We mould gears and small plastic drives for toys and teaching sets, and want a finished product of our own to sell to schools and hobby shops.
It is a wired five-axis robot arm kit: children from ten up build it, then steer it by eye.

1. Volume: 100,000 kits a year.
2. Five powered motions: turn, shoulder, elbow, wrist and grip. The turn covers at least 240° and the wrist at least 100°.
3. It lifts 100 g with the arm stretched out level. With the jaws wide open, the fingertips reach 270 mm from the turning axis and 300 mm above the desk.
4. The jaws take objects up to 40 mm wide, and the object is lit.
5. The four arm joints move at 5 to 15°/s, loaded or not. Faster can't be steered by eye.
6. When a control is let go, the arm stays where it is with its load, also with the power off.
7. Children will keep a control pressed after a joint has stopped. Nothing may break.
8. It must not tip over in any direction at full stretch. The base stands on 260 × 180 mm of desk, and the arm weighs at most 1.4 kg with its cells.
9. It runs on IEC R20 cells (at most 34.2 × 61.5 mm), which schools stock. They are reached only with a screwdriver.
10. The hand control has at least 0.8 m of cable.
11. It is built with common hand tools, without soldering or liquid glue. The builder handles the gears and sees how motion is passed on.
12. EN IEC 62115 for electric toys applies; a jammed or shorted circuit must not overheat.
13. Factory cost: at most €14 without cells.

We have injection presses, a toolroom, ultrasonic welding, printing and packing lines. Outside suppliers give us turned parts, castings, pressings, springs, rubber, motors, cable sets and electronics.

**Design reasoning**

**What a level arm asks of each joint**

I set the upper arm at 93 mm, the forearm at 117 mm and the gripper at 98 mm from wrist to fingertips when wide open. The shoulder lies 4.5 mm behind the turning axis, so the reach is 93 + 117 + 98 − 4.5 ≈ 303 mm.

The worst case is the arm level with 100 g at the tips of the shut fingers, 116 mm from the wrist. I estimate 25 g for the upper arm, 115 g for the forearm and 75 g for the gripper.

| Joint | Working | Needed |
|---|---|---|
| Shoulder | (25×46 + 115×126 + 75×245 + 100×326) g mm × g | 0.65 N m |
| Elbow | (115×33 + 75×152 + 100×233) g mm × g | 0.38 N m |
| Wrist | (75×35 + 100×116) g mm × g | 0.14 N m |
| Turn | friction only | small |

The shoulder sizes the drive. One drive design then serves all four joints, which the cost aim favours.

**Keeping it on its feet**

Four alkaline R20 cells weigh 560 g. In the hand control they would leave about 665 g on the desk, load included, with the mass centre about 100 mm out to the side. That is beyond any foot inside a 180 mm width. So the cells lie in a tub behind the turntable.

The mass centre then stays within about 55 mm of a point 57 mm behind the turning axis. Two side feet, 160 mm across, put the nearest tipping edge about 64 mm from that point. Without them the edge is at 47 mm and the arm falls over sideways. Six cells would bring the mass to 1.5 kg, over the limit.

R20 cells also come as zinc-carbon ones, and four of those weigh only about 400 g. The mass centre then swings 55 × 1,225 / 1,065 ≈ 63 mm about a point 50 mm behind the turning axis, with the edge about 66 mm away. That is too close on estimated masses.

**A drive that crawls, holds and gives way**

| Option | For | Against |
|---|---|---|
| Five hobby servos | compact | each brings its own electronics; hides the gears; sags with the power off |
| Motor and spur gears only | efficient | runs backwards under load, so it needs a brake |
| Motor, worm and spur gears | holds without power; moulded in-house | wastes most of the motor's power |

I take the third. A 130-size motor runs at 12,000 rpm, or 72,000°/s, and slows by about a third at its rated torque. The speed limits therefore allow a ratio between 4,800 and 9,600.

The worm drives a 32-tooth wheel, three 32/10 stages follow, and a 10-tooth pinion turns a 58-tooth joint gear: 32 × 3.2³ × 5.8 = 6,082. This gives 11.8°/s free and about 7.9°/s at rated torque. With estimated efficiencies of 0.27 for the train and 0.75 for the joint, it gives 0.0006 × 6,082 × 0.27 × 0.75 = 0.74 N m.

The worm's lead angle is 4.9°, so friction above about 0.09 keeps it from running back.

A stalled motor could put about 2.2 N m on a joint. Limit switches would need two per axis, with wires across moving joints, and wouldn't help when a hand blocks the arm. Instead a clutch joins the last 32-tooth wheel to the pinion: four sprung pawls click round a ring of 28 beads. I aim for 0.20 N m at the pinion, which is 0.87 N m at the joint.

At that torque the pinion's teeth carry 0.20 / 0.003 = 67 N. The last mesh therefore has module 0.6 and 5 mm of face, against 0.5 and 1.6 mm for the first wheels.

The wheels and pinions of the train turn on 2 mm steel pins, and the joints turn on moulded pivots. At these speeds ball bearings would only add cost.

**Carrying motion to wrist and jaws**

The elbow and wrist gearboxes lie motor to motor, 66 mm apart, between two plates. A gearbox at the wrist itself would add about 0.02 N m at the shoulder, a quarter of its margin, and crowd the gripper.

Two rods carry the motion over the last 51 mm. Their pivots are 21 mm apart. At 60° of bend the lines of the rods are still 10.5 mm apart, so the slipping torque puts 83 N on each; a single rod would carry twice that. Lugs on the crank end the swing there. A tab on the turntable ends the turn at the battery lid.

In the gripper the same gear set drives one of two meshing cranks. Guide links keep the fingers parallel. The cranks are 25 mm long and the tips open to 45 mm, where a dog meets a lug. Near the shut position the drive presses with 0.17 / (2 × 0.025) = 3.4 N at rated torque. A 5 mm LED sits between the jaws.

**Five levers and eight cores**

With a two-pole reversing switch for each motor, the cable needs 13 cores. I tap the four cells in the middle instead. Each lever rocks one spring leaf onto +3 V or −3 V, and all motors return to the tap inside the arm. Two rails, five motors and the lamp make eight cores, in a flat cable about 1 m long.

Five stalled motors on one rail draw 3 V / (0.5 + 0.55) Ω = 2.9 A. The leads bear 3.5 A. Each rail is to have a resettable fuse, not in the model yet, that holds 2 A and trips at 3.5 A. It won't trip on one stalled motor's 1.2 A, nor surely on 2.9 A, so each motor needs its own cut-out.

**Materials and processes**

At 100,000 kits a year moulds pay for themselves, most of all for pieces used several times in a kit.

| Pieces | Material | Process and what it asks |
|---|---|---|
| Base, housings, links, fingers, controller | ABS | injection moulding; walls mostly 1.5 to 1.8 mm, 0.6 to 1° draft |
| Worms and gears | acetal | injection moulding; straight teeth on the gears, worms parted along their axis, cored bores |
| Finger pads | foam | die cutting, self-adhesive |
| Battery contacts | DC01 steel, nickel | stamping |
| Lever leaves | 301 stainless, 0.12 mm | stamping; tapered wings spread the bending |
| Cell springs | spring steel, nickel | coiling |
| Two boards | FR4 | etched and soldered |
| Motors, pins, screws, nuts, plugs, switch, LED | – | bought |

Three identical rings enclose the base gearbox, so one mould makes most of the drum's wall.

**Building, leads and service**

Worms, capacitors, cell springs, leads and boards come ready fitted. The builder:

1. fills the gearboxes;
2. stacks gearbox and rings on the base, then fits contacts, drum top and cells;
3. adds turntable, shoulder, battery lid, board and cover;
4. joins the forearm, hangs it between the upper links and mounts the gripper with its rods;
5. plugs in the leads and closes the controller.

There are 73 screws. The arm's leads hang outside in loops, through guides on the upper links. Spare turns under the board cover let the battery lid be laid aside after three screws, to change the cells.

**Check against the brief**

| Need | Verdict |
|---|---|
| 1. 100,000 a year | not shown: cavities and press hours, for 1,000,000 grey gears among others, to be worked out |
| 2. Turn 240°, wrist 100° | met: five drives, 270° and 120° |
| 3. 100 g, level | met by calculation, on estimated masses and losses: 0.74 N m against 0.65; not shown with a worn clutch |
| 3. Reach 270 mm, height 300 mm | met: 303 and 376 mm |
| 4. 40 mm object, lit | met: 45 mm, LED |
| 5. 5 to 15°/s | 7.9 to 11.8°/s with 3 V at the motor; loaded speed on part-used cells still to be calculated |
| 6. Holds when let go | to be tested with greased gears, after a sum for the pawls' creep under load |
| 7. Survives a held control | to be tested, once the teeth are known to be safe at the clutch's raised torque |
| 8. Tipping | met with alkaline cells, on estimated masses: 9 mm to spare; not shown with zinc-carbon ones: only about 3 mm |
| 8. Desk space, mass | met: 231 × 160 mm, 1.22 kg |
| 9. R20 cells, screwed lid | met: room for 34.3 × 61.5 mm, three screws |
| 10. Cable 0.8 m | met: about 1 m |
| 11. Hand tools only | met: screws, push fits and self-adhesive pads and clips; the builder lays in the gears |
| 12. EN IEC 62115 | to be tested with a cut-out for each motor |
| 13. €14 | not costed, which is due before release; served by one gearbox used four times, one gear set used five times, plain bearings and no sensors |

These weak spots aren't settled:

- **Clutch wear.** I estimate that 0.05 mm of wear lowers the slipping torque to about 0.70 N m at the joint, close to the shoulder's 0.65. It must start higher, with the teeth checked for it.
- **Overload.** A slipping clutch brakes little, so an overloaded arm clicks on downward. The buyer has yet to say if it may, above 100 g.
- **Leads.** Each bundle has about 160 mm between upper arm and base, and the joints draw up to about 145. The loops must be checked at both ends of every swing.
- **Cable.** The controller's cable has no clamp at the arm, only a plug with a friction lock. It needs one.

Still open:

- The model that follows stands on the 160 mm feet. Before release they must grow within the 180 mm allowed, and the arm must stand at full stretch on zinc-carbon cells.

design.py (build123d, millimetres) builds the pieces and their assembly, and ends with product, the parts list, where each made piece names the folder of its shop programs. Its other words: bodies: what moves as one, the first standing still; joins: how the copies of a body hold; joints: a tree, each at 0 in the pose drawn; holds_by: the pair that keeps a setting, or hand, or load; flexible: thin and springy; stops: copies that meet at the end of a range; loops: pins that close a linkage; couples: gears, screws, belts and cables; springs: their two ends; cables: drawn only; order: each copy with the way it comes from, and how far; show: about six seconds of the product at work; bends: pressed aside as the other moves; yearly: how many are made in a year; spec: the ratings, loads, sizes and flows of such a product; turn: leaves its place by turning; drives: what moves each axis; tools: tool points with their payload. Part 1 of 4:

FILE: design.py
"""Wired five-motor robot arm kit with its hand controller."""

import math
from functools import cache

from build123d import *


SHOULDER_X, SHOULDER_Z = 4.5, 68
UPPER_ARM, FOREARM, CRANK_AT = 93, 117, 66
UPPER_ANGLE, FORE_ANGLE, HAND_ANGLE = 50, 159, 211  # from +x toward +z

# Mouldings in general
DRAFT, FINE = 1, 0.6  # degrees; FINE on ribs, bores and faces that locate
WALL, THIN = 1.8, 1.5
PLAY = 0.2  # running fits
PILOT, CLEAR, HEAD_ROOM = 2.1, 2.8, 5.4  # holes for 2.6 screws
PILOT_3, CLEAR_3 = 2.4, 3.2  # holes for 3.0 screws
PILOT_23, CLEAR_23 = 1.8, 2.5  # holes for 2.3 screws
PIVOT_D, PIVOT_ROOT, SLEEVE_D, JAW_SLEEVE_D = 6, 6.1, 5.2, 5  # moulded pivots of the joints, the wrist rods and the jaws
JAW_BOSS_D, SEAT_T = 6.1, 0.9  # twice the screw across; the floor under a sunk head

# Gears
FINE_MODULE, JOINT_MODULE, JAW_MODULE = 0.5, 0.6, 1.25
WHEEL_TEETH, PINION_TEETH, JOINT_TEETH, JAW_TEETH = 32, 10, 58, 21
SHIFT, DEDENDUM, BACKLASH = 0.3, 1.25, 0.15  # in modules; a pair's backlash comes off the wheel
PIN_D, PIN_L, SHORT_PIN_L = 2, 20, 16
PIN_ROOM = 0.3  # under the brown gear's pin, so that a housing closes on its own seats
GEAR_BORE, PIN_SOCKET, JOURNAL_PLAY = 2.08, 2.02, 0.12  # little play keeps the fine teeth in mesh
PIN_GAP = FINE_MODULE * (WHEEL_TEETH + PINION_TEETH) / 2
JOINT_GAP = JOINT_MODULE * (JOINT_TEETH + PINION_TEETH) / 2
WHEEL_T, PINION_L, STUB, STAGE = 1.6, 3.6, 0.2, 2.8  # STAGE: rise from one wheel to the next
BLUE_T, BLUE_SKIRT, BLUE_HUB_D, BLUE_HUB_H, BLUE_COLLAR_R = 2.9, 0.8, 3.5, 1, 7.8
JOURNAL_D, JOURNAL_END, OUTPUT_L, PIN_STOP = 7.7, 6.2, 11.4, 7.3
WORM_PITCH_D, WORM_L, WORM_AT, WORM_REACH = 5.8, 10.8, 4.5, 13.4  # WORM_AT, WORM_REACH: motor face to worm and to mesh
WORM_BORE, WORM_VENT, WORM_CHAMFER = 1.92, 1.2, 0.5  # it is pressed over a knurl until the shaft meets the step in its bore
WORM_LEAD = math.pi * FINE_MODULE
WORM_GAP = (FINE_MODULE * (WHEEL_TEETH - 2 * SHIFT) + WORM_PITCH_D) / 2
JOINT_GEAR_T, PEG_R, PEG_D, PEG_L = 5, 12.5, 3, 2.7

# Overload clutch: four tapered pawls of the output gear lie unstrained between the beads of a ring in the blue gear
CLUTCH_AT, CLUTCH_T, RING_R, BEADS, BEAD_R = 0.6, 4.5, 6.4, 28, 0.35
PAWL_R, PAWL_GAP, PAWL_TAPER = 5.85, 1, [(5, 2.1), (45, 1.18), (87, 0.7)]  # degrees from the stem, thickness there
STEM_W, STEM_HUB_R, STEM_FILLET = 2.2, 2.5, 0.8
NOSE_AT, NOSE_R, NOSE_PULL, NOSE_PUSH = 74.2, 0.2, 70, 24  # either way round, two pawls are pulled by the steep flank and two pushed by the flat one
OUTPUT_AT = 3 * STAGE - WHEEL_T / 2 + CLUTCH_AT  # heights in the train count from the worm's axis
OUTPUT_SEAT = OUTPUT_AT + CLUTCH_T + PLAY
SOCKET_END = 2 * STAGE + WHEEL_T / 2 + PINION_L + PLAY
BACK_GAP = WHEEL_T / 2 + STUB + PLAY

# 130-size motor (FA-130 pattern)
MOTOR_D, MOTOR_FLATS, MOTOR_L, MOTOR_CAP = 20.1, 15.1, 25, 5
MOTOR_BOSS_D, MOTOR_BOSS_H, MOTOR_SHAFT_L = 6.15, 1.7, 11.5
CAP_BOSS_D, CAP_BOSS_FLAT, CAP_BOSS_H = 9.9, 8.9, 2.3
FRONT_SEAT_D, REAR_SEAT_D = MOTOR_BOSS_D + 0.1, CAP_BOSS_D + 0.2
TAG_X, TAG_Z, TAG_H = 3.5, -22.8, 2.4

# Gearbox: origin on the pivot, z toward the output face, x toward the motor
BOX_R, BOX_MID, BOX_W, BOX_FACE, BOX_BLEND = 27.5, -SHOULDER_X, 41, 14.5, 0.5
SEAM, MOTOR_Y = -5.4, -5.5
BULGE_END, BULGE_W, BULGE_TOP = 29.7, 24, 6
RECESS_R, RECESS_Z, PIVOT_END = 18.8, 9, 21
BOX_FLOOR, LID_FLOOR = RECESS_Z - THIN, -BOX_FACE + THIN
OUTPUT_ANGLE = 176
BOX_SCREWS, BOX_BOSS_Z = [(-17.3, 16), (-4.5, -13), (16.3, 10)], 3
CORNER_X, CORNER_Y = 18.5, 15.8
NUT_XS, NUT_FLATS, NUT_T, NUT_WALL = (-11, 3.5), 5, 2, 1.3
TAB_FROM, TAB_TO = -14.6, 7.1
PIN_FOOT, OUTPUT_PIN_FOOT = -12.6, SEAM + OUTPUT_AT + PIN_STOP - PLAY - PIN_L
WINDOW_X, WINDOW_L, WINDOW_W = 26, 4, 11

# Base, drum and turntable
DRUM_R, PLATE_H, DECK_Z, TABLE_Z = 51, 5, 41, 45
FOOT_SPAN, FOOT_ROOT, FOOT_TIP, FOOT_TIP_H, FOOT_GROOVES = 160, 20.5, 15, 3.8, (-2.9, 2.9)
RING_PITCH, RING_H, RING_END = 8.5, 4.2, 31.2
RING_TOP = PLATE_H + 3 * RING_PITCH
POST_R, POST_D = 37, 6
TUB_FRONT, TUB_END, TUB_W, TUB_H, TUB_R, TUB_FLOOR = 31.5, 177.6, 79, 35, 15, 2.8
TUB_SLOT = 6.4
SIDE_POST_X, SIDE_POST_D, REAR_POST_X = 62, 16, 172.8
DECK_END, COLLAR_R, TABLE_TAB = 37.2, 19, 2.6
WELL_R, EAR_AT, EAR_D, MOUNT_R, MOUNT_H = 16, 25, 11, 27, 2.5
SPIGOT_D, SPIGOT_H, EAR_SEAT = 5.6, 2.1, 3
M5_Z = PIVOT_END + 0.3  # the unused pivot of its lid hangs in a hole of the plate

# Cells (IEC R20) and their contacts
CELL_D, CELL_L, CELL_Y, CELL_X = 33.6, 61, 18.6, 41.5
CRADLE_R = 17.2
CELL_Z = TUB_FLOOR + CELL_D / 2
CONTACT_T, CONTACT_W, CONTACT_H, CONTACT_OFF = 0.4, 18, 32, 5.2  # CONTACT_OFF: half of what the plates stand further apart than two cells are long
DOME_D, DOME_H, DOME_AT = 5.4, 1.2, CELL_Z - TUB_FLOOR  # a dome meets a cell's plus pole, or centres a spring
SPRING_WIRE, SPRING_D, SPRING_COILS, SPRING_FREE = 0.7, 9.4, 3.5, 15  # 4 to 8 N on pairs from 119 to 123 long; pressed solid it takes no set
CELL_SHIFT = CONTACT_OFF - CONTACT_T - DOME_H  # each pair of cells lies this far toward its plus end
SPRING_L = CONTACT_OFF + CELL_SHIFT - CONTACT_T
CONTACT_TAG = (6.3, 30)
FRONT_CONTACT_X, REAR_CONTACT_X = CELL_X - CONTACT_OFF, CELL_X + 2 * CELL_L + CONTACT_OFF

# Battery lid, board and cover
HUMP_END, COVER_END, COVER_W, COVER_TOP, COVER_R = 65, 155, 41, 57, 8
COVER_SCREW_X, COVER_RIB_XS = 62, (98, 104, 110)
TOWER_X, TOWER_Y, TOWER_D, TOWER_TOP = 134, 13.5, 18, 63.5
BOARD_FROM, BOARD_TO, BOARD_W, BOARD_Z, BOARD_T = 99, 149, 36, 47.4, 1.6
BOARD_TOP = BOARD_Z + BOARD_T
BOARD_SCREWS = [(103, 0), (144.5, 14.5), (144.5, -14.5)]
HEADER_PITCH, HEADER_XS = 2.54, [110.4 + 3.6 * k for k in range(5)]
FLAT_HEADERS = [(114, 7), (128, -12.5)]  # centre tap, M5
BATTERY_SOCKET, RIBBON_SOCKET, SOCKET_PITCH = (129, 12.5), (143.5, 0), 2.5
PLUG_L, LEAD_D = 14, 1.2
CLIP_X, CLIP_Y, ARM_CLIP = 83, 30, (-8, 11)

# Upper arm and forearm
HUB_R, HUB_H, HUB_AT, HUB_RECESS_R = 18.5, 10.2, BOX_FACE + 0.3, 6
HUB_SEAT = PIVOT_END - PLAY - HUB_AT
BEAM_RIB, BEAM_PITCH, BEAM_FROM, BEAM_MID, BEAM_HALF = 2.6, 6.3, 8.5, 6.1, 4.6
BEAM_EDGE, GUIDE_L, GUIDE_SLOT = 1.5 * BEAM_PITCH + BEAM_RIB / 2, 19, 3.4
PLATE_L, PLATE_W, PLATE_T, PLATE_RIB, JOGGLE, JOGGLE_AT = 94, 20, 5, 4.8, 2.7, 15.2

# Wrist: heights count from the arm's middle plane toward the rods
BRACKET_R, BRACKET_END, BRACKET_KNEE, BRACKET_W, BRACKET_RIM = 15, -33, -25, 45, 18.5
BARREL_R, BARREL_SEAM, BARREL_END, BARREL_BAND, BRACKET_STEP = 14, 2.8, 9.3, 11, -17
DISC_FROM, DISC_MID, DISC_TO, DISC_SEAT = 19.2, 22.5, 25, 23
ROD_R, ROD_EYE_D, ROD_AT, ROD_T, ROD_W = 10.5, 8, 28.6, 4.6, 4.4
COLUMN_X, COLUMN_D, COLUMN_HALF, COLUMN_PEG = 25, 5.5, 8.5, 4
WRIST_SWING, LUG_REACH, LUG_W, LUG_H = 60, 21, 6, 2.2  # degrees either way, until a lug on the crank's rim meets the near bracket
LUG_ROOM_R = LUG_REACH + 0.7

# Gripper: origin on the wrist axis, x toward the tips, y toward the rods, z toward the top plate
HAND_OFF = 3
COLUMN_Y = DISC_MID - HAND_OFF
JAW_CRANK_X, JAW_CRANK_Y = 44.5, JAW_MODULE * JAW_TEETH / 2
LINK_X, LINK_Y, LINK_L, LINK_W, LINK_T = 61.5, 6.5, 25, 4.4, 3
FINGER_Z, FINGER_T, FINGER_L, FINGER_H, PAD_T, PAD_FROM = 13.35, 3.9, 30, 8.5, 1.5, 5
PAD_IN, PAD_TOE = 0.8, 2  # the pads meet before the links do, and lie parallel once the grip has taken up the pivots' play
TIP_IN = PAD_IN + (FINGER_L - PAD_FROM) * math.tan(math.radians(PAD_TOE))
JAW_ANGLE, JAW_GAP_MOST = 51, 45  # the cranks as they stand; between the tips, wide open
JAW_SHUT, JAW_OPEN = [math.degrees(math.asin((gap / 2 + TIP_IN) / LINK_L)) for gap in (0, JAW_GAP_MOST)]
STOP_FROM, STOP_TO, STOP_W, DOG_REACH = 29.5, 35.5, 2.4, 12  # the lug between the cranks and the dog that meets it
HAND_MOTOR_Y, HAND_REAR, HAND_TOP, HAND_BOTTOM, HAND_CORNER = -25.5, 21, 12.3, -4.8, 10.5
CAN_R, FIN_R = 11.7, 12.7
HAND_SCREWS = [(47, 27), (47, -29.5), (5, -40), (18.2, -2)]
HAND_PIN_FOOT, HAND_SHORT_PIN_FOOT, HAND_FLANGE = -8.5, -2.6, 2
CLUTCH_ROOM_R, CLUTCH_ROOF = BLUE_COLLAR_R + 0.3, OUTPUT_AT + JOURNAL_END  # the cap over the clutch lies inside the far crank
HOOD_FROM, HOOD_TO, HOOD_OUT, HOOD_TOP = 34.5, 44, 29.5, 9
UPPER_LINK_Z, LOWER_LINK_Z = FINGER_Z + FINGER_T / 2 + PLAY, FINGER_Z - FINGER_T / 2 - PLAY
JAW_CRANK_Z, JAW_CRANK_TOP, JAW_SLEEVE_TOP = HAND_TOP + PLAY, 22.3, 20
NOSE_X, NOSE_TOP, LAMP_X, TONGUE_T = 57, 16.5, 65.5, 1.4
TOP_POSTS, TOP_POST_Z, TOP_PEG_D = [(24.5, 10.5), (24.5, -10.5)], 23, 2.8
TOP_ARCH, TOP_T = [(19, 23.9), (38, 24.1), (64, 22.3)], 2.4

# Controller: x along it, y toward the cable, z from the seam
PAD_PLACE, PAD_TURN = (-35, 141.5), -164.5
SHELL_R, SHELL_X, SHELL_FRONT, SHELL_REAR = 13, 40, -40, 27
WAIST_X, WAIST_Y, WAIST_DROP, PIP_X, PIP_Z = 22, 22.8, 1.8, 25.5, 5.4
GRIP_RISE, GRIP_XS, GRIP_END, GROOVE_FROM, GROOVE_PITCH, GROOVE_W = 1.2, (45, 47.5, 50.5), 1, -35, 9, 5.5
LEVER_XS, LEVER_Y, BASE_LEVER_Y, AXLE_Z, AXLE_D, AXLE_OUT = (-34.5, -16, 16, 34.5), 7.5, -19.5, 9.5, 4, 2.5
LEVER_W, LEVER_R, LEVER_H, LEVER_FOOT, LEVER_SWING = 13, 8, 13, 14, 7.5
LEVER_RIBS = (-2.3, 0, 2.3)
LEAF_T, LEAF_ROOT, LEAF_WING, LEAF_ANGLE, LEAF_BEND_R = 0.12, 3, 10.4, 10, 1
LEAF_SHOULDER, LEAF_WAIST, LEAF_TIP, LEAF_NOTCH_R = 0.5, 3.6, 2.2, 0.5
LEAF_PRELOAD, LAND_AT = 1.5, 13  # degrees further than it sits; the lands that its tips meet
LEAF_PEG_AT, LEAF_PEG_D, LEAF_PEG_HOLE, BOARD_PEG_HOLE = 4.4, 1.6, 1.7, 1.8  # two pegs beside the screw keep a leaf square
PANEL_TOP, PANEL_X, PANEL_FROM, PANEL_TO = 0, 41, -32, 23.4
SHELL_SCREWS = [(x, y) for x in (-46.5, 46.5) for y in (-30, 17)]
SHELL_SEAT, SHELL_SPIGOT_D, SHELL_SPIGOT_H = 2.6, 5.4, 1  # spigots on the screw bosses locate the halves
SWITCH_AT, SWITCH_TRAVEL, SWITCH_H, SWITCH_PITCH = (22, -27.5), 4, 9, 4.7
RIBBON_Y, RIBBON_PITCH, RIBBON_Z, CORE_D, CABLE_GRIP = 17.5, 2.2, 4, 1.3, 1  # CABLE_GRIP: the gap that squeezes the flat cable


def polar(r, angle, origin=(0, 0)):
    return origin[0] + r * math.cos(math.radians(angle)), origin[1] + r * math.sin(math.radians(angle))


def both_sides(*places):
    return [(x, side * y) for x, y in places for side in (1, -1)]


def second_pin(first, motor_y, way):
    """The pin of the brown gear: one centre distance from the output pin, and beside the worm."""
    y = motor_y + WORM_GAP
    return first[0] + way * math.sqrt(PIN_GAP**2 - (y - first[1]) ** 2), y


BOX_OUTPUT = polar(JOINT_GAP, OUTPUT_ANGLE)
BOX_BROWN = second_pin(BOX_OUTPUT, MOTOR_Y, 1)
BOX_MOTOR_X = BOX_BROWN[0] + WORM_REACH
BOX_CORNERS = both_sides((BOX_MID - CORNER_X, CORNER_Y), (BOX_MID + CORNER_X, CORNER_Y))
NUTS = both_sides(*[(x, BOX_W / 2 - NUT_WALL) for x in NUT_XS])
PEGS = [polar(PEG_R, 45 + 90 * k) for k in range(4)]
POSTS = [polar(POST_R, a) for a in (60, 180, 300)]
EARS = both_sides((EAR_AT, EAR_AT), (-EAR_AT, EAR_AT))
SIDE_POSTS = both_sides((SIDE_POST_X, TUB_W / 2))
TOWERS = both_sides((TOWER_X, TOWER_Y))
PLATE_HOLES = [(side * (CRANK_AT / 2 - x), 0) for x in NUT_XS for side in (1, -1)]
BRACKET_HOLES = both_sides((CRANK_AT - FOREARM - BOX_MID + CORNER_X, CORNER_Y))
ROD_POSTS = both_sides((0, ROD_R))
HAND_OUTPUT, HAND_IDLER = (JAW_CRANK_X, -JAW_CRANK_Y), (JAW_CRANK_X, JAW_CRANK_Y)
HAND_BROWN = second_pin(HAND_OUTPUT, HAND_MOTOR_Y, -1)
HAND_MOTOR_X = HAND_BROWN[0] - WORM_REACH
FINGER_HEEL = (JAW_CRANK_X - LINK_X, JAW_CRANK_Y - LINK_Y)
LEVER_PLACES = [(x, LEVER_Y, 0) for x in LEVER_XS] + [(0, BASE_LEVER_Y, 90)]  # x, y, turn
AXLE_REACH = LEVER_W / 2 + AXLE_OUT
LEAF_PEGS = [polar(side * LEAF_PEG_AT, turn, (x, y)) for x, y, turn in LEVER_PLACES for side in (1, -1)]
AXLE_POSTS = [(side * x, LEVER_Y) for x in (LEVER_XS[2] - AXLE_REACH + 0.4, sum(LEVER_XS[2:]) / 2, LEVER_XS[3] + AXLE_REACH - 0.4) for side in (1, -1)]
AXLE_POSTS += [(0, BASE_LEVER_Y + side * (AXLE_REACH - 0.4)) for side in (1, -1)]

CUT = Mode.SUBTRACT
STANDING = (Align.CENTER, Align.CENTER, Align.MIN)


def level(z):
    return Plane.XY.offset(z)


def area(x0, x1, y0, y1, radius=0, mode=Mode.ADD):
    """A rectangle between limits, in the open sketch."""
    with Locations(((x0 + x1) / 2, (y0 + y1) / 2)):
        if radius:
            RectangleRounded(abs(x1 - x0), abs(y1 - y0), radius, mode=mode)
        else:
            Rectangle(abs(x1 - x0), abs(y1 - y0), mode=mode)


def discs(places, d, mode=Mode.ADD):
    with Locations(*places):
        Circle(d / 2, mode=mode)


def outline(*points, mode=Mode.ADD):
    """A polygon through the points, in the open sketch."""
    turning = sum(a[0] * b[1] - b[0] * a[1] for a, b in zip(points, points[1:] + points[:1]))
    Polygon(*(points if turning > 0 else points[::-1]), align=None, mode=mode)


def drafted(amount, mode=Mode.ADD, angle=DRAFT, both=False):
    """Extrudes the pending sketch along z, with every side leaning in by the draft."""
    solids = []
    for prism in extrude(amount=amount, dir=(0, 0, 1), mode=Mode.PRIVATE).solids():
        start = prism.faces().sort_by(Axis.Z)[0 if amount > 0 else -1].center().Z
        neutral = Plane((0, 0, start), z_dir=(0, 0, amount))
        solid = prism.draft([f for f in prism.faces() if abs(f.normal_at().Z) < 0.01], neutral, angle)
        solids.append(solid.fuse(solid.mirror(neutral)) if both else solid)
    add(solids, mode=mode)


def boss(places, d, start, end, mode=Mode.ADD, angle=FINE):
    """Round bosses or cored holes, d across at start and narrowing toward end."""
    small = d / 2 - abs(end - start) * math.tan(math.radians(angle))
    radii = (d / 2, small) if end > start else (small, d / 2)
    with Locations(*[(x, y, min(start, end)) for x, y in places]):
        Cone(*radii, abs(end - start), align=STANDING, mode=mode)


def pin(places, d, start, end, mode=Mode.ADD):
    """Straight steps and pegs, short holes, and the holes for steel pins."""
    with Locations(*[(x, y, min(start, end)) for x, y in places]):
        Cylinder(d / 2, abs(end - start), align=STANDING, mode=mode)


def lead_in(places, d, mouth, way, size=0.3):
    """Chamfers the mouth of holes that run from that height in the given direction."""
    boss(places, d + 2 * size, mouth, mouth + way * size, CUT, 45)


def pivot(places, d, start, end, size=0.3):
    """A drafted pivot or peg, d across at its root, with a chamfered end."""
    shoulder = end - math.copysign(size, end - start)
    boss(places, d, start, shoulder)
    boss(places, d - 2 * abs(shoulder - start) * math.tan(math.radians(FINE)), shoulder, end, angle=45)


def pilot(places, d, mouth, end):
    """Cored holes for tapping screws, d across halfway down."""
    boss(places, d + abs(end - mouth) * math.tan(math.radians(FINE)), mouth, end, CUT)


def block(x0, x1, y0, y1, z0, z1, mode=Mode.ADD):
    with Locations(((x0 + x1) / 2, (y0 + y1) / 2, (z0 + z1) / 2)):
        Box(abs(x1 - x0), abs(y1 - y0), abs(z1 - z0), mode=mode)


def bar(start, end, d, mode=Mode.ADD):
    """A cylinder between two points."""
    way = Vector(end) - Vector(start)
    with Locations(Plane(start, z_dir=way).location):
        Cylinder(d / 2, way.length, align=STANDING, mode=mode)


def top_edges(builder):
    return builder.edges().group_by(Axis.Z)[-1]


@cache
def gear(module, teeth, shift=0.0, grow=0.0, sector=None):
    """A 20 degree involute gear with full round roots and a tooth on +x. grow makes the socket for it; sector gives the first and last tooth of a part gear."""
    pitch, slope = module * teeth / 2, math.radians(20)
    base = pitch * math.cos(slope)
    tip, root = pitch + module * (1 + shift) + grow, pitch - module * (DEDENDUM - shift) + grow
    involute = lambda r: math.tan(math.acos(min(base / r, 1))) - math.acos(min(base / r, 1))
    thick = module * (math.pi / 2 + 2 * shift * math.tan(slope) - BACKLASH * (1 - shift / SHIFT) / 2) + 2 * grow
    half = lambda r: math.degrees(thick / 2 / pitch + involute(pitch) - involute(r))
    foot = max(base, root + module / 2)
    knee = (2 * foot + tip) / 3
    numbers = list(range(sector[0], sector[1] + 1) if sector else range(teeth))
    edges = []
    for k, following in zip(numbers, numbers[1:] + [numbers[0] + teeth]):
        at, to = 360 * k / teeth, 360 * following / teeth
        for side in (-1, 1):
            edges.append(Edge.make_three_point_arc(*[polar(r, at + side * half(r)) for r in (foot, knee, tip)]))
        edges.append(Edge.make_line(polar(tip, at - half(tip)), polar(tip, at + half(tip))))
        start, end = polar(foot, at + half(foot)), polar(foot, to - half(foot))
        if following > k + 1:  # the plain back of a sector
            back = polar(root, at + half(foot) + 2), polar(root, to - half(foot) - 2)
            edges += [Edge.make_line(start, back[0]), Edge.make_line(back[1], end)]
            start, end = back
        edges.append(Edge.make_three_point_arc(start, polar(root, (at + to) / 2), end))
    face = Face(Wire(edges))
    return face if face.normal_at().Z > 0 else -face


# Gear train, the same in all five drives


def compound_gear(dimples):
    with BuildPart() as part:
        with BuildSketch():
            add(gear(FINE_MODULE, WHEEL_TEETH, -SHIFT))
        extrude(amount=WHEEL_T)
        with BuildSketch(level(WHEEL_T)):
            add(gear(FINE_MODULE, PINION_TEETH, SHIFT))
        extrude(amount=PINION_L)
        pin([(0, 0)], 4, 0, -STUB)
        pin([polar(4.8, 360 * k / dimples) for k in range(dimples)], 2.2, 0, 0.4, CUT)
        pin([(0, 0)], GEAR_BORE, -STUB, WHEEL_T + PINION_L, CUT)
    return part.part


@cache
def make_brown_gear():
    return compound_gear(3)


@cache
def make_grey_gear():
    return compound_gear(6)


@cache
def make_blue_gear():
    top = CLUTCH_AT + CLUTCH_T - 0.1
    with BuildPart() as part:
        with BuildSketch(level(-BLUE_SKIRT)):  # its teeth reach down beside the pinion under it, for it carries the most torque
            add(gear(FINE_MODULE, WHEEL_TEETH, -SHIFT))
        extrude(amount=BLUE_T + BLUE_SKIRT)
        pin([(0, 0)], 2 * BLUE_COLLAR_R, BLUE_T, top)
        pin([(0, 0)], 6.8, -BLUE_SKIRT, -STUB, CUT)
        with BuildSketch(level(CLUTCH_AT)):  # the beads follow one another so closely that a nose can't rest on top
            Circle(RING_R)
            with PolarLocations(RING_R, BEADS, 180 / BEADS):
                Circle(BEAD_R, mode=CUT)
        extrude(amount=CLUTCH_T, mode=CUT)
        lead_in([(0, 0)], 2 * (RING_R - BEAD_R), top, -1, 0.45)
        pin([(0, 0)], BLUE_HUB_D, CLUTCH_AT, CLUTCH_AT + BLUE_HUB_H)
        pin([(0, 0)], GEAR_BORE, -STUB, top, CUT)
    return part.part


@cache
def clutch_outline():
    """A hub with two stems; from the end of each, a pawl curves away to either side."""
    inner, end = [polar(PAWL_R - thick, angle) for angle, thick in PAWL_TAPER], PAWL_TAPER[-1][0]
    slope = lambda angle: math.tan(math.radians(angle))
    with BuildSketch() as nose:
        outline((RING_R, 0), (RING_R - 1.3 * slope(NOSE_PUSH), 1.3), (RING_R - 1, 0.8), (RING_R - 1, -1 / slope(NOSE_PULL)))
        fillet(nose.vertices().sort_by(Axis.X)[-1], NOSE_R)
    with BuildSketch() as sketch:
        with BuildLine():
            ThreePointArc(*inner)
            Line(inner[-1], polar(PAWL_R, end))
            CenterArc((0, 0), PAWL_R, 0, end)
            Polyline((PAWL_R, 0), (inner[0][0], 0), inner[0])
        make_face()
        add(nose.sketch, rotation=NOSE_AT)
        area(0, PAWL_GAP / 2, 0, RING_R, mode=CUT)
        area(0, PAWL_R - 1, 0, STEM_W / 2)
        mirror(about=Plane.XZ)
        mirror(about=Plane.YZ)
        Circle(STEM_HUB_R)
        fillet([v for v in sketch.vertices() if abs(abs(v.Y) - STEM_W / 2) < 0.01], STEM_FILLET)
    return sketch.sketch


@cache
def make_output_gear():
    with BuildPart() as part:
        with BuildSketch():
            add(clutch_outline())
        extrude(amount=CLUTCH_T)
        pin([(0, 0)], JOURNAL_D, CLUTCH_T, JOURNAL_END)
        with BuildSketch(level(JOURNAL_END)):
            add(gear(JOINT_MODULE, PINION_TEETH, SHIFT))
        extrude(amount=OUTPUT_L - JOURNAL_END)
        pin([(0, 0)], BLUE_HUB_D + PLAY, 0, BLUE_HUB_H + 0.1, CUT)
        pin([(0, 0)], GEAR_BORE, 0, PIN_STOP, CUT)
        lead_in([(0, 0)], GEAR_BORE, BLUE_HUB_H + 0.1, 1)
        boss([(0, 0)], PILOT_23, PIN_STOP, OUTPUT_L, CUT)  # for the jaw crank's screw; the step stops the gear pin
    return part.part


def worm_bore():
    with BuildPart() as part:
        pin([(0, 0)], WORM_BORE, 0, MOTOR_SHAFT_L - WORM_AT)
        pin([(0, 0)], WORM_VENT, 0, WORM_L)
        boss([(0, 0)], WORM_BORE + 0.6, 0, 0.3, angle=45)
    return part.part


@cache
def make_worm():
    tip, root = WORM_PITCH_D / 2 + FINE_MODULE * 0.9, WORM_PITCH_D / 2 - FINE_MODULE * 1.2
    gap = lambda r: WORM_LEAD / 4 + 0.02 + (r - WORM_PITCH_D / 2) * math.tan(math.radians(20))
    with BuildPart() as turn:
        with BuildSketch(Plane.XZ):
            outline((root, -gap(root)), (tip + 0.1, -gap(tip + 0.1)), (tip + 0.1, gap(tip + 0.1)), (root, gap(root)))
        sweep(path=Edge.make_helix(WORM_LEAD, WORM_LEAD, WORM_PITCH_D / 2), is_frenet=True)
    with BuildPart() as part:
        Cylinder(tip, WORM_L, align=STANDING, rotation=(0, 0, 90))
        chamfer(top_edges(part), WORM_CHAMFER)
        for k in range(-1, math.ceil(WORM_L / WORM_LEAD) + 1):
            add(Pos(0, 0, k * WORM_LEAD) * turn.part, mode=CUT, clean=False)
        add(worm_bore(), mode=CUT)
    return part.part


@cache
def make_joint_gear():
    face = HUB_AT - RECESS_Z - PLAY
    with BuildPart() as part:
        with BuildSketch():
            add(gear(JOINT_MODULE, JOINT_TEETH, -SHIFT))
        extrude(amount=JOINT_GEAR_T)
        with BuildSketch(level(JOINT_GEAR_T)):
            Circle(14.6)
            discs([(0, 0)], PIVOT_D + 3.2, CUT)
            discs(PEGS, 4.8, CUT)
        drafted(THIN - JOINT_GEAR_T, CUT)
        pin([(0, 0)], PIVOT_D + 3, JOINT_GEAR_T, face)
        pivot(PEGS, PEG_D + 0.02, JOINT_GEAR_T, face + PEG_L)
        boss([(0, 0)], PIVOT_ROOT + PLAY, 0, face, CUT)
        lead_in([(0, 0)], PIVOT_ROOT + PLAY, 0, 1)
    return part.part


# Yellow gearbox


@cache
def box_outline(inset=0.0):
    with BuildSketch() as sketch:
        discs([(BOX_MID, 0)], 2 * (BOX_R - inset))
        Rectangle(4 * BOX_R, BOX_W - 2 * inset, mode=Mode.INTERSECT)
        fillet([v for v in sketch.vertices() if abs(v.Y) > 1], 2.5 - inset)
    return sketch.sketch


@cache
def bulge_outline(inset=0.0):
    with BuildSketch() as sketch:
        area(5, BULGE_END - inset, MOTOR_Y - BULGE_W / 2 + inset, MOTOR_Y + BULGE_W / 2 - inset, 2.5 - inset)
    return sketch.sketch


def motor_seats():
    """Half-round seats for the motor's two bearing bosses."""
    bar((BOX_MOTOR_X - 2, MOTOR_Y, SEAM), (BOX_MOTOR_X + 1, MOTOR_Y, SEAM), FRONT_SEAT_D, CUT)
    bar((BOX_MOTOR_X + MOTOR_L, MOTOR_Y, SEAM), (BULGE_END + 1, MOTOR_Y, SEAM), REAR_SEAT_D, CUT)


def screw_notches():
    """The four machine screws pass between the case's wall and the lid's tab."""
    for x, y in NUTS:
        bar((x, math.copysign(BOX_W / 2 + 1, y), 0), (x, y - math.copysign(1, y), 0), CLEAR, CUT)


@cache
def make_gearbox_case():
    cheek, inner = NUT_FLATS / 2 + 0.1, BOX_W / 2 - NUT_WALL
    with BuildPart() as part:
        for shape, top in ((box_outline(), BOX_FACE), (bulge_outline(), BULGE_TOP)):
            with BuildSketch(level(SEAM)):
                add(shape)
            drafted(top - SEAM, angle=FINE)
        fillet(top_edges(part), BOX_BLEND)
        for shape, top in ((box_outline(THIN), BOX_FLOOR), (bulge_outline(THIN), BULGE_TOP - THIN)):
            with BuildSketch(level(SEAM)):
                add(shape)
            drafted(top - SEAM, CUT, FINE)
        with BuildSketch(level(BOX_FLOOR)):  # cored crescent ahead of the recess
            add(box_outline(THIN + 0.3))
            area(-40, TAB_FROM - 0.6, -BOX_W, 12, mode=Mode.INTERSECT)
            area(-20, 0, 0, 12, mode=CUT)
            Circle(RECESS_R + THIN, mode=CUT)
            discs([BOX_OUTPUT], 2 * BLUE_COLLAR_R - 2.2, CUT)
            discs(BOX_CORNERS, 5, CUT)
        drafted(BOX_FACE - THIN - BOX_FLOOR, CUT, FINE)
        with BuildSketch(level(SEAM)):  # notches for the lid's tabs
            for side in (1, -1):
                area(TAB_FROM, TAB_TO, side * (inner - 1), side * (inner + 3))
        drafted(-SEAM, CUT)
        with BuildSketch(level(BOX_FLOOR)):  # nut pockets
            for x, y in NUTS:
                area(x - cheek - 1.1, x + cheek + 1.1, y + math.copysign(0.3, y), y - math.copysign(NUT_T + 1.2, y))
        drafted(-BOX_FLOOR, angle=FINE)
        with BuildSketch(level(0)):  # their cheeks run on past the nuts' flats
            for x, y in NUTS:
                area(x - cheek - 1, x + cheek + 1, y - math.copysign(0.1, y), y - math.copysign(NUT_T + 1.1, y))
        drafted(-2.6, angle=FINE)
        boss(BOX_SCREWS, 8, BOX_FLOOR, BOX_BOSS_Z)
        for half, near, far, top in ((cheek + 0.03, -0.035, NUT_T + 0.15, 2.95), (CLEAR / 2 + 0.2, 1, 4, 1.6)):  # room for the nut, and for the screw's tip
            with BuildSketch(level(-3)):
                for x, y in NUTS:
                    area(x - half, x + half, y - math.copysign(1, y) * near, y - math.copysign(far, y))
            drafted(top + 3, CUT, FINE)
        with BuildSketch(level(BOX_FLOOR)):  # front wall of the motor's bed
            area(BOX_MOTOR_X - 1.55, BOX_MOTOR_X - 0.05, MOTOR_Y - 5, MOTOR_Y + 9)
        drafted(SEAM - BOX_FLOOR, angle=FINE)
        with BuildSketch(level(BOX_FLOOR)):  # ribs under the motor's flat
            for x in (BOX_MOTOR_X + 4, BOX_MOTOR_X + 12):
                area(x, x + 1.2, MOTOR_Y - 8, MOTOR_Y + 8)
        drafted(SEAM + MOTOR_FLATS / 2 + 0.05 - BOX_FLOOR, angle=FINE)
        boss([BOX_BROWN], 4.1, BOX_FLOOR, SEAM + SOCKET_END)
        with BuildSketch(level(BOX_FACE)):  # recess for the joint gear, with the pinion's bay
            Circle(RECESS_R)
            discs([BOX_OUTPUT], 10.4)
        drafted(RECESS_Z - BOX_FACE, CUT)
        pivot([(0, 0)], PIVOT_ROOT, RECESS_Z, PIVOT_END)
        pilot([(0, 0)], PILOT, PIVOT_END, RECESS_Z + 2)
        pin([BOX_OUTPUT], JOURNAL_D + JOURNAL_PLAY, BOX_FLOOR, RECESS_Z, CUT)
        lead_in([BOX_OUTPUT], JOURNAL_D + JOURNAL_PLAY, BOX_FLOOR, 1)
        pin([BOX_BROWN], PIN_SOCKET, SEAM, PIN_FOOT + PIN_L, CUT)
        boss(BOX_SCREWS, HEAD_ROOM, BOX_FACE, BOX_BOSS_Z + THIN, CUT)
        pin(BOX_SCREWS, CLEAR, BOX_BOSS_Z, BOX_FLOOR, CUT)
        pilot(BOX_CORNERS, PILOT, BOX_FACE, RECESS_Z - 0.4)
        block(WINDOW_X - WINDOW_L / 2, WINDOW_X + WINDOW_L / 2, MOTOR_Y - WINDOW_W / 2, MOTOR_Y + WINDOW_W / 2, BULGE_TOP - 2, BULGE_TOP + 1, CUT)
        motor_seats()
        screw_notches()
    return part.part


@cache
def make_gearbox_lid():
    inner = BOX_W / 2 - NUT_WALL
    with BuildPart() as part:
        for inset, floor, mode in ((0, -BOX_FACE, Mode.ADD), (THIN, LID_FLOOR, CUT)):
            with BuildSketch(level(SEAM)):
                add(box_outline(inset))
                add(bulge_outline(inset))
            drafted(floor - SEAM, mode, FINE)
        fillet(part.edges().group_by(Axis.Z)[0], BOX_BLEND)
        with BuildSketch(level(SEAM)):  # tabs that close the nut pockets
            for side in (1, -1):
                area(TAB_FROM + 0.1, TAB_TO - 0.1, side * (inner + 0.02), side * BOX_W / 2)
        drafted(-SEAM - 0.05, angle=FINE)
        with BuildSketch(level(LID_FLOOR)):  # ribs that keep the nuts in
            for x, y in NUTS:
                area(x - 0.6, x + 0.6, y + math.copysign(0.4, y), y - math.copysign(NUT_T, y))
        drafted(-3 - LID_FLOOR, angle=FINE)
        with BuildSketch(level(LID_FLOOR)):
            area(BOX_MOTOR_X - 1.45, BOX_MOTOR_X - 0.05, MOTOR_Y - 5, MOTOR_Y + 9)
        drafted(SEAM - 0.05 - LID_FLOOR, angle=FINE)
        boss(BOX_SCREWS, 5.6, LID_FLOOR, BOX_BOSS_Z)
        with BuildSketch(level(LID_FLOOR)):  # two of the bosses are joined to the wall
            for (x, y), way in zip(BOX_SCREWS[::2], (90, 26)):
                with Locations(Location((x, y), way) * Pos(1.9, 0)):
                    Rectangle(3.8, 4.4)
        drafted(SEAM - 0.1 - LID_FLOOR, angle=FINE)
        boss(BOX_CORNERS[:2], 5.4, LID_FLOOR, SEAM - 2)
        boss([BOX_BROWN], 4.6, LID_FLOOR, SEAM - BACK_GAP)
        boss([BOX_OUTPUT], 4.1, LID_FLOOR, SEAM + STAGE - BACK_GAP)
        with BuildSketch(level(LID_FLOOR)):  # a rib braces the output pin's post against the teeth's thrust
            area(BOX_OUTPUT[0] - 0.6, BOX_OUTPUT[0] + 0.6, BOX_OUTPUT[1] - 6, BOX_OUTPUT[1] + 6)
        drafted(SEAM - BACK_GAP - LID_FLOOR, angle=FINE)
        pivot([(0, 0)], PIVOT_D, -BOX_FACE, -PIVOT_END)
        pilot([(0, 0)], PILOT, -PIVOT_END, -BOX_FACE + 0.5)
        pilot(BOX_SCREWS, PILOT, BOX_BOSS_Z, LID_FLOOR + 1)
        pilot(BOX_CORNERS, PILOT, -BOX_FACE, SEAM - 3.2)
        for place, foot, mouth in ((BOX_BROWN, PIN_FOOT - PIN_ROOM, SEAM - BACK_GAP), (BOX_OUTPUT, OUTPUT_PIN_FOOT, SEAM + STAGE - BACK_GAP)):
            pin([place], PIN_SOCKET, foot, mouth, CUT)
            lead_in([place], PIN_SOCKET, mouth, -1)
        with BuildSketch(level(-BOX_FACE)):  # vents over the motor
            with Locations(*[(BOX_MOTOR_X + 13, MOTOR_Y + y) for y in (-4, 4)]):
                Rectangle(12, 2)
        extrude(amount=THIN, mode=CUT)
        motor_seats()
        screw_notches()
    return part.part


# Base


@cache
def tub_outline(inset=0.0, front=TUB_FRONT):
    with BuildSketch() as sketch:
        area(front + inset, TUB_END - inset, inset - TUB_W / 2, TUB_W / 2 - inset)
        fillet(sketch.vertices().group_by(Axis.X)[-1], TUB_R - inset)
    return sketch.sketch


@cache
def make_base():
    tip, root = FOOT_SPAN / 2, DRUM_R - 3
    with BuildPart() as part:
        with BuildSketch(level(TUB_H)):  # battery tub with its two side posts
            add(tub_outline(0, TUB_FRONT + 0.9))
            discs(SIDE_POSTS, SIDE_POST_D)
        drafted(-TUB_H, angle=FINE)
        with BuildPart() as plate:  # the drum's plate
            boss([(0, 0)], 2 * DRUM_R, 0, PLATE_H, angle=DRAFT)
            fillet(top_edges(plate), 0.6)
        with BuildPart() as foot:  # the feet fall toward their tips
            with BuildSketch() as plan:
                outline((-FOOT_ROOT / 2, root), (-FOOT_TIP / 2, tip), (FOOT_TIP / 2, tip), (FOOT_ROOT / 2, root))
                fillet(plan.vertices().group_by(Axis.Y)[-1], 2)
            drafted(PLATE_H + 1)
            split(bisect_by=Plane((0, root, PLATE_H), z_dir=(0, PLATE_H - FOOT_TIP_H, tip - root)), keep=Keep.BOTTOM)
            fillet(foot.faces().sort_by(Axis.Z)[-1].edges().sort_by(Axis.Y)[1:], 0.7)
            mirror(about=Plane.XZ)
        with BuildSketch():  # the tub's front wall stands on the plate
            area(TUB_FRONT - 0.1, TUB_FRONT + 2.5, 0.4 - TUB_W / 2, TUB_W / 2 - 0.4)
        drafted(TUB_H, angle=FINE)
        with BuildSketch(level(TUB_H)):
            add(tub_outline(WALL))
        drafted(TUB_FLOOR - TUB_H, CUT, FINE)
        with BuildSketch(level(TUB_FLOOR)):  # ridge between the rows of cells
            area(CELL_X, REAR_CONTACT_X - 4, -4.2, 4.2, 2)
        drafted(5)
        with BuildPart() as cradles:  # cradles for the cells
            with BuildSketch(level(TUB_FLOOR)):
                for k in range(4):
                    x = CELL_X + CELL_L * (k + 0.5) / 2 - 3
                    area(x, x + 1.3, 1 - TUB_W / 2, TUB_W / 2 - 1)
            drafted(9, angle=FINE)
            for y in (CELL_Y, -CELL_Y):
                bar((CELL_X, y, TUB_FLOOR + CRADLE_R - 0.1), (TUB_END, y, TUB_FLOOR + CRADLE_R - 0.1), 2 * CRADLE_R, CUT)
        with BuildSketch(level(TUB_FLOOR)):  # guides that the contacts slide into
            edge = CONTACT_W / 2 + 0.1
            for x, wall, way, lips in ((FRONT_CONTACT_X, TUB_FRONT + 1, 1, (CELL_Y - edge, CELL_Y + edge)), (REAR_CONTACT_X, TUB_END - 1, -1, (CELL_Y + edge,))):
                for side in (1, -1):
                    for y in lips:
                        out = math.copysign(1, y - CELL_Y)
                        area(wall, x + way * 1.9, side * y, side * (y + 1.5 * out))
                        area(x + way * (CONTACT_T + 0.15), x + way * 1.9, side * (y - 1.6 * out), side * (y + out))
        drafted(22, angle=FINE)
        for x, wall in ((FRONT_CONTACT_X, TUB_FRONT + 1), (REAR_CONTACT_X, TUB_END - 1)):  # straight ribs behind the contacts
            for y in (CELL_Y - 5.6, CELL_Y + 5.6, 5.6 - CELL_Y, -5.6 - CELL_Y):
                with BuildSketch(Plane.YZ.offset(wall)):
                    outline((y - 0.75, TUB_FLOOR), (y + 0.75, TUB_FLOOR), (y + 0.47, TUB_FLOOR + 27), (y - 0.47, TUB_FLOOR + 27))
                extrude(amount=x - wall, dir=(1, 0, 0))
        with BuildSketch(level(TUB_FLOOR)):  # bosses for the lid's screws
            discs(SIDE_POSTS + [(REAR_POST_X, 0)], 6.2)
            area(REAR_POST_X, TUB_END - 1, -1, 1)
        drafted(TUB_H - TUB_FLOOR, angle=FINE)
        with BuildSketch():  # the side posts are cored from below and from above
            discs(SIDE_POSTS, SIDE_POST_D - 4.4)
            Rectangle(2 * TUB_END, TUB_W - 0.6, mode=CUT)
        drafted(23.5, CUT, FINE)
        with BuildSketch(level(TUB_H)):
            discs(SIDE_POSTS, SIDE_POST_D - 3.4)
            Rectangle(2 * TUB_END, TUB_W + 0.2, mode=CUT)
            discs(SIDE_POSTS, 6, CUT)
        drafted(-9, CUT, FINE)
        with BuildSketch(level(PLATE_H)):  # seat for the gearbox
            Circle(17.5)
            Circle(16.2, mode=CUT)
        extrude(amount=M5_Z - BOX_FACE - PLATE_H)
        boss(POSTS, POST_D + 0.2, PLATE_H, RING_TOP - 0.3)
        pilot(POSTS, PILOT, RING_TOP, RING_TOP - 11)
        pilot(SIDE_POSTS + [(REAR_POST_X, 0)], PILOT, TUB_H, TUB_H - 9.8)
        with BuildSketch():  # ribbed underside of the plate and the feet
            Circle(DRUM_R - WALL)
            area(TUB_FRONT - 0.5, DRUM_R, -DRUM_R, DRUM_R, mode=CUT)
            Circle(22, mode=CUT)
            with PolarLocations(36, 6):
                Rectangle(34, 1.3, mode=CUT)
            Circle(20.6)
        drafted(PLATE_H - WALL, CUT)
        with BuildSketch():
            for side in (1, -1):
                area(-5.5, 5.5, side * (DRUM_R + 0.5), side * (tip - 2))
        drafted(1.4, CUT)
        boss(POSTS, 3, 0, RING_TOP - 12.5, CUT)
        for start, depth in ((DRUM_R + 0.3, 2.2), (tip - 1, PLATE_H)):  # grooves run along the feet and down their tips
            with BuildSketch(level(PLATE_H)):
                for x in FOOT_GROOVES:
                    for side in (1, -1):
                        area(x - 0.8, x + 0.8, side * start, side * (tip + 1))
            drafted(-depth, CUT)
        with BuildSketch():  # shallow panels and a channel under the tub
            add(tub_outline(2.4))
            for x in (70, 105, 140):
                area(x, x + 1.3, -TUB_W, TUB_W, mode=CUT)
            area(0, TUB_END, -4.2, 4.2, mode=CUT)
        drafted(1, CUT)
        with BuildSketch():
            area(CELL_X + 1.7, REAR_CONTACT_X - 5.7, -2.5, 2.5, 1)
        drafted(TUB_FLOOR + 3.3, CUT)
        pin([(0, 0)], 13, 0, PLATE_H, CUT)
        with BuildSketch(level(TUB_H)):  # slot for the rings' tabs
            area(TUB_FRONT - 1, TUB_FRONT + 3, -TUB_SLOT / 2 - 0.3, TUB_SLOT / 2 + 0.3)
        drafted(PLATE_H - TUB_H, CUT, FINE)
    return part.part


@cache
def ring_opening(gap):
    """The outline of the base gearbox, which lies across the drum."""
    with BuildSketch() as sketch:
        add(box_outline(-gap), rotation=-90)
        add(bulge_outline(-gap), rotation=-90)
        area(MOTOR_Y - REAR_SEAT_D / 2 - gap, MOTOR_Y + REAR_SEAT_D / 2 + gap, 0, -BOX_MOTOR_X - MOTOR_L - CAP_BOSS_H - 0.3 - gap)
    return sketch.sketch


RING_MID = RING_PITCH - RING_H / 2


@cache
def make_base_ring():
    with BuildPart() as part:
        with BuildSketch(level(RING_MID)):
            Circle(DRUM_R)
            area(RING_END, DRUM_R, -DRUM_R, DRUM_R, mode=CUT)
            area(RING_END - 1, TUB_FRONT + 3, 0.2 - TUB_SLOT / 2, TUB_SLOT / 2 - 0.2)
            area(TUB_FRONT + WALL + 0.6, TUB_FRONT + WALL + 2.6, -7, 7)
            add(ring_opening(0.2), mode=CUT)
        drafted(RING_H / 2, both=True)
        fillet([e for e in part.edges().filter_by(GeomType.CIRCLE) if DRUM_R - 1 < e.radius < DRUM_R - 0.01], 0.6)
        for way in (1, -1):  # a web between raised rims and ribs, on both faces
            with BuildSketch(level(RING_MID + way * RING_H / 2)):
                Circle(DRUM_R - THIN)
                area(RING_END - THIN, DRUM_R, -DRUM_R, DRUM_R, mode=CUT)
                add(ring_opening(1.6), mode=CUT)
                for angle in (120, 240):
                    with PolarLocations(40, 1, angle):
                        Rectangle(30, 1.2, mode=CUT)
            extrude(amount=-way * 1.4, mode=CUT)
        boss(POSTS, POST_D + 3.4, RING_MID, 0)
        boss(POSTS, POST_D + 3.4, RING_MID, RING_PITCH)
        boss(POSTS, POST_D + 0.5, RING_PITCH, 0, CUT)
    return part.part


DECK_SEAT = RING_TOP + THIN


@cache
def make_drum_top():
    with BuildPart() as part:
        with BuildSketch(level(TUB_H)):
            Circle(DRUM_R)
            area(DECK_END, DRUM_R, -DRUM_R, DRUM_R, mode=CUT)
        drafted(DECK_Z - TUB_H)
        with BuildSketch(level(TUB_H)):
            Circle(DRUM_R - 1.6)
            area(DECK_END - 1.6, DRUM_R, -DRUM_R, DRUM_R, mode=CUT)
            area(DECK_END - 3, DRUM_R, -7, 7)  # way out for the leads of the base motor
        drafted(DECK_Z - WALL - TUB_H, CUT)
        boss([(0, 0)], 2 * COLLAR_R + 3.4, DECK_Z - WALL, M5_Z + BOX_FACE)  # collar that holds the gearbox down
        boss(POSTS, 9, DECK_Z - WALL, RING_TOP)
        boss([(0, 0)], 2 * COLLAR_R + 0.2, DECK_Z, M5_Z + BOX_FACE, CUT)
        boss(POSTS, HEAD_ROOM + 0.3, DECK_Z, DECK_SEAT, CUT)
        pin(POSTS, CLEAR, RING_TOP, DECK_SEAT, CUT)
    return part.part


TABLE_FOOT, TABLE_HUB, WELL_Z = DECK_Z + PLAY, M5_Z + HUB_AT, M5_Z + PIVOT_END - PLAY

@cache
def make_turntable():
    with BuildPart() as part:
        with BuildSketch(level(TABLE_FOOT)):
            Circle(DRUM_R)
        drafted(TABLE_Z + 0.5 - TABLE_FOOT)
        fillet(top_edges(part), 0.6)
        pin([(0, 0)], 2 * DRUM_R - 3.6, TABLE_Z, TABLE_Z + 1, CUT)
        with BuildSketch(level(TABLE_FOOT)):
            Circle(DRUM_R - WALL)
            discs(EARS, 5.6, CUT)
        drafted(TABLE_Z - WALL - TABLE_FOOT, CUT)
        with BuildPart() as tab:  # it ends the swing at the battery lid
            with BuildSketch(level(TABLE_FOOT)):
                area(-DRUM_R - TABLE_TAB, -DRUM_R + 1, -5.5, 5.5, 0.8)
            drafted(TABLE_Z + 0.6 - TABLE_FOOT)
            fillet(top_edges(tab), 0.6)
        with BuildSketch(level(TABLE_Z)):  # four quarter marks
            with PolarLocations(38, 4):
                SlotOverall(17, 2)
        extrude(amount=0.5)
        boss([(0, 0)], 2 * WELL_R + 3.4, TABLE_Z - WALL, TABLE_HUB)
        boss([(0, 0)], 2 * WELL_R, TABLE_Z, WELL_Z, CUT)
        with BuildSketch(level(TABLE_HUB)):
            Circle(WELL_R - 0.2)
            discs([(0, 0)], PIVOT_D + 3.2, CUT)
            with PolarLocations(PEG_R + 2, 4, 45):
                SlotCenterToCenter(4, 5.6, mode=CUT)
        drafted(WELL_Z - WALL - TABLE_HUB, CUT)
        pin(PEGS, PEG_D + PLAY, TABLE_HUB, TABLE_HUB + PEG_L + 0.3, CUT)
        boss([(0, 0)], PIVOT_D + PLAY, TABLE_HUB, WELL_Z, CUT)
        lead_in([(0, 0)], PIVOT_D + PLAY, TABLE_HUB, 1)
        pivot(EARS, SPIGOT_D, TABLE_Z, TABLE_Z + SPIGOT_H)
        pilot(EARS, PILOT, TABLE_Z + SPIGOT_H, TABLE_FOOT)
    return part.part


@cache
def make_shoulder_mount():
    with BuildPart() as part:
        with BuildSketch():
            Circle(MOUNT_R)
        drafted(MOUNT_H)
        fillet(top_edges(part), 1)
        with BuildSketch():
            with PolarLocations(MOUNT_R + 2, 4, 45):
                Rectangle(8, 4)
        drafted(2)
        boss(EARS, EAR_D, 0, EAR_SEAT + 1.2, angle=2)
        fillet(top_edges(part), 1.2)
        pin(EARS, 6.2, EAR_SEAT, EAR_SEAT + 2, CUT)
        pin(EARS, SPIGOT_D + PLAY, 0, SPIGOT_H, CUT)
        pin(EARS, CLEAR, 0, EAR_SEAT, CUT)
        pin([(0, 0)], 2 * MOUNT_R - 4, 0, MOUNT_H - THIN, CUT)
        for side in (1, -1):  # ribs that square the gearbox
            block(-17, 17, side * (BOX_FACE + 0.1), side * (BOX_FACE + 1.3), MOUNT_H, MOUNT_H + 0.8)
        pin([(SHOULDER_X + x, 0) for x in NUT_XS], CLEAR, 0, MOUNT_H, CUT)
    return part.part


LID_SEAT, LID_RIB_Z, LID_FLANGE_Z, LID_NOSE, LID_STOP = TUB_H + THIN, CELL_Z + CRADLE_R + 0.3, 40, 35.8, 42.2


@cache
def lid_outline(front, inset=0.0):
    with BuildSketch() as sketch:
        add(tub_outline(inset, front))
        Circle(DRUM_R + 1 + inset, mode=CUT)
    return sketch.sketch


@cache
def make_battery_lid():
    skin, bay = TABLE_Z - WALL, COVER_W / 2 - 1.7
    with BuildPart() as part:
        with BuildSketch(level(TUB_H)):
            add(lid_outline(LID_NOSE))
        drafted(TABLE_Z - TUB_H)
        fillet(top_edges(part), 0.8)
        with BuildSketch(level(TABLE_Z + 0.1)):  # the turntable's tab swings over the two noses
            area(0, LID_STOP, -TUB_W, TUB_W)
            Circle(DRUM_R + TABLE_TAB + 0.8, mode=Mode.INTERSECT)
        drafted(DECK_Z - TABLE_Z - 0.3, CUT)
        boss(SIDE_POSTS, SIDE_POST_D + 0.2, LID_FLANGE_Z, TUB_H)  # side posts, each with a flange
        with BuildPart() as posts:
            pin(SIDE_POSTS, SIDE_POST_D + 3, LID_FLANGE_Z, LID_FLANGE_Z + 1.6)
            fillet(top_edges(posts), 0.7)
            boss(SIDE_POSTS, SIDE_POST_D - 0.2, LID_FLANGE_Z + 1.6, TABLE_Z + 2.2)
            fillet(top_edges(posts), 0.7)
        with BuildSketch(level(TABLE_Z - 1)):  # hump that the leads come up through
            area(DRUM_R - 5, HUMP_END, -COVER_W / 2, COVER_W / 2)
            Circle(DRUM_R + 1.2, mode=CUT)
        drafted(COVER_TOP - TABLE_Z + 1)
        chamfer(top_edges(part).filter_by(Axis.X), 1.4)
        with BuildSketch(level(TUB_H)):
            add(lid_outline(LID_NOSE, WALL))
        drafted(DECK_Z - 2 - TUB_H, CUT)
        with BuildSketch(level(TUB_H)):
            add(lid_outline(LID_STOP, WALL + 0.25))
        drafted(skin - TUB_H, CUT)
        with BuildSketch(level(TUB_H)):  # the front wall stops short of the cells and leads
            area(DECK_END, DRUM_R + 6, -32, 32)
        extrude(amount=2.8, mode=CUT)
        with BuildSketch(level(skin)):
            area(DRUM_R - 5, HUMP_END + 1, -bay, bay)
            Circle(DRUM_R + 3.1, mode=CUT)
        drafted(COVER_TOP - WALL - skin, CUT)
        with BuildSketch(level(skin)) as window:  # for the board
            area(HUMP_END + 0.5, COVER_END + PLAY, -bay, bay)
            chamfer(window.vertices().group_by(Axis.X)[-1], 4.2)
        extrude(amount=WALL, mode=CUT)
        boss([(COVER_SCREW_X, 0)], 5.6, COVER_TOP - WALL, COVER_TOP - 8)
        with BuildSketch(level(COVER_TOP - 3)):
            discs([(COVER_SCREW_X, 0)], 12)
            area(HUMP_END - 0.3, HUMP_END + 9, -9, 9, mode=CUT)
        extrude(amount=1.5)
        with BuildSketch(level(COVER_TOP - THIN)):  # seat for the cover's tongue
            with Locations((COVER_SCREW_X + 3, 0)):
                SlotCenterToCenter(6, 9)
        extrude(amount=THIN, mode=CUT)
        pilot([(COVER_SCREW_X, 0)], PILOT, COVER_TOP, COVER_TOP - 8)
        with BuildSketch(level(skin + 0.3)):  # bars under the board, and ribs that keep the cells down
            for x in sorted({x for x, _ in BOARD_SCREWS}):
                area(x - 0.9, x + 0.9, 1 - TUB_W / 2, TUB_W / 2 - 1)
            for side in (1, -1):
                area(72, 73.4, side * (bay + 0.2), side * (TUB_W / 2 - 1))
            discs(BOARD_SCREWS, 5.6)
        drafted(LID_RIB_Z - skin - 0.3, angle=FINE)
        boss(BOARD_SCREWS, 5.6, skin + 0.3, BOARD_Z)
        pilot(BOARD_SCREWS, PILOT, BOARD_Z, BOARD_Z - 7)
        with BuildSketch(level(skin)):  # rear screw boss, with a rib over the bridge contact
            discs([(REAR_POST_X, 0)], 8)
            area(REAR_CONTACT_X - 1, REAR_CONTACT_X + 0.6, -8, 8)
        drafted(TUB_H - skin, angle=FINE)
        boss(SIDE_POSTS, SIDE_POST_D - 0.5, skin, TUB_H)
        with BuildSketch(level(TUB_H)):
            discs(SIDE_POSTS, SIDE_POST_D - 3.2)
            discs(SIDE_POSTS, 8.6, CUT)
        drafted(7.5, CUT, FINE)
        boss(SIDE_POSTS, 11.5, TABLE_Z + 2.2, TABLE_Z, CUT, 3)
        boss(SIDE_POSTS + [(REAR_POST_X, 0)], HEAD_ROOM + 0.2, TABLE_Z, LID_SEAT, CUT)
        pin(SIDE_POSTS + [(REAR_POST_X, 0)], CLEAR, TUB_H, LID_SEAT, CUT)
    return part.part


GATE_HALF, GATE_TOP = 11.6, COVER_TOP - THIN  # the opening that the controller's plug stands out of
HOOK_FROM, HOOK_TO, HOOK_TOP = GATE_HALF + 0.1, GATE_HALF + 2.7, TABLE_Z - WALL - 0.1


@cache
def cover_outline(inset=0.0):
    with BuildSketch() as sketch:
        area(HUMP_END + 0.1 - 2 * inset, COVER_END - inset, inset - COVER_W / 2, COVER_W / 2 - inset)
        fillet(sketch.vertices().group_by(Axis.X)[-1], COVER_R - inset)
    return sketch.sketch


@cache
def make_board_cover():
    with BuildPart() as part:
        with BuildSketch(level(TABLE_Z)):
            add(cover_outline())
        drafted(COVER_TOP - TABLE_Z)
        chamfer(top_edges(part).sort_by(Axis.X)[1:], 1.4)
        with BuildPart() as ribs:  # three rounded ribs over each shoulder
            with BuildSketch(level(TABLE_Z)):
                with Locations(*both_sides(*[(x, COVER_W / 2 - 1.6) for x in COVER_RIB_XS])):
                    SlotOverall(9, 3, rotation=90)
            drafted(COVER_TOP + 2 - TABLE_Z)
            fillet(top_edges(ribs), 1)
        boss(TOWERS, TOWER_D, TABLE_Z, TOWER_TOP - 1, angle=DRAFT)
        boss(TOWERS, TOWER_D - 0.7, TOWER_TOP - 1, TOWER_TOP, angle=45)
        with BuildSketch(level(TABLE_Z)):
            add(cover_outline(THIN))
        drafted(COVER_TOP - THIN - TABLE_Z, CUT)
        boss(TOWERS, TOWER_D - 3, TABLE_Z, TOWER_TOP - 2, CUT, DRAFT)
        with BuildSketch(level(TOWER_TOP)):  # moulded slotted screw heads
            discs(TOWERS, 11)
            discs(TOWERS, 9, CUT)
            with Locations(*TOWERS):
                Rectangle(10, 1.4, rotation=45)
        extrude(amount=-0.6, mode=CUT)
        with BuildSketch(level(COVER_TOP - THIN)):  # tongue for the screw
            with Locations((COVER_SCREW_X + 3, 0)):
                SlotCenterToCenter(6, 8.6)
            discs([(COVER_SCREW_X, 0)], CLEAR, CUT)
        extrude(amount=THIN)
        block(HEADER_XS[0] - 2, HEADER_XS[-1] + 2, -3.4, 3.4, COVER_TOP - 2, COVER_TOP + 1, CUT)
        with BuildSketch(level(TABLE_Z)):
            area(COVER_END - 3, COVER_END + 1, -GATE_HALF, GATE_HALF)
        drafted(GATE_TOP - TABLE_Z, CUT)
        for side in (1, -1):  # hooks that reach under the battery lid
            block(COVER_END - THIN, COVER_END, side * HOOK_FROM, side * HOOK_TO, TABLE_Z, HOOK_TOP - 1.1)
            block(COVER_END - 1, COVER_END + 1.4, side * HOOK_FROM, side * HOOK_TO, HOOK_TOP, HOOK_TOP - 1.1)
    return part.part


def strip_profile(points, radius, thickness):
    """The section of a bent strip whose middle runs through the points, with that inside radius."""
    with BuildSketch() as sketch:
        with BuildLine():
            FilletPolyline(*points, radius=radius + thickness / 2)
        trace(line_width=thickness)
    return sketch.sketch


def contact_plate(width, domes, tags):
    """A battery contact lying on its back: x across, y up from the tub's floor, domes toward +z."""
    places = [(x, DOME_AT) for x in domes]
    with BuildPart() as part:
        with BuildSketch():
            area(-width / 2, width / 2, 0, CONTACT_H, 1)
            discs(tags, 1.6, CUT)
        extrude(amount=CONTACT_T)
        boss(places, DOME_D + 2 * DOME_H, CONTACT_T, CONTACT_T + DOME_H, angle=45)
        boss(places, DOME_D + 2 * DOME_H, 0, DOME_H, CUT, 45)
    return part.part
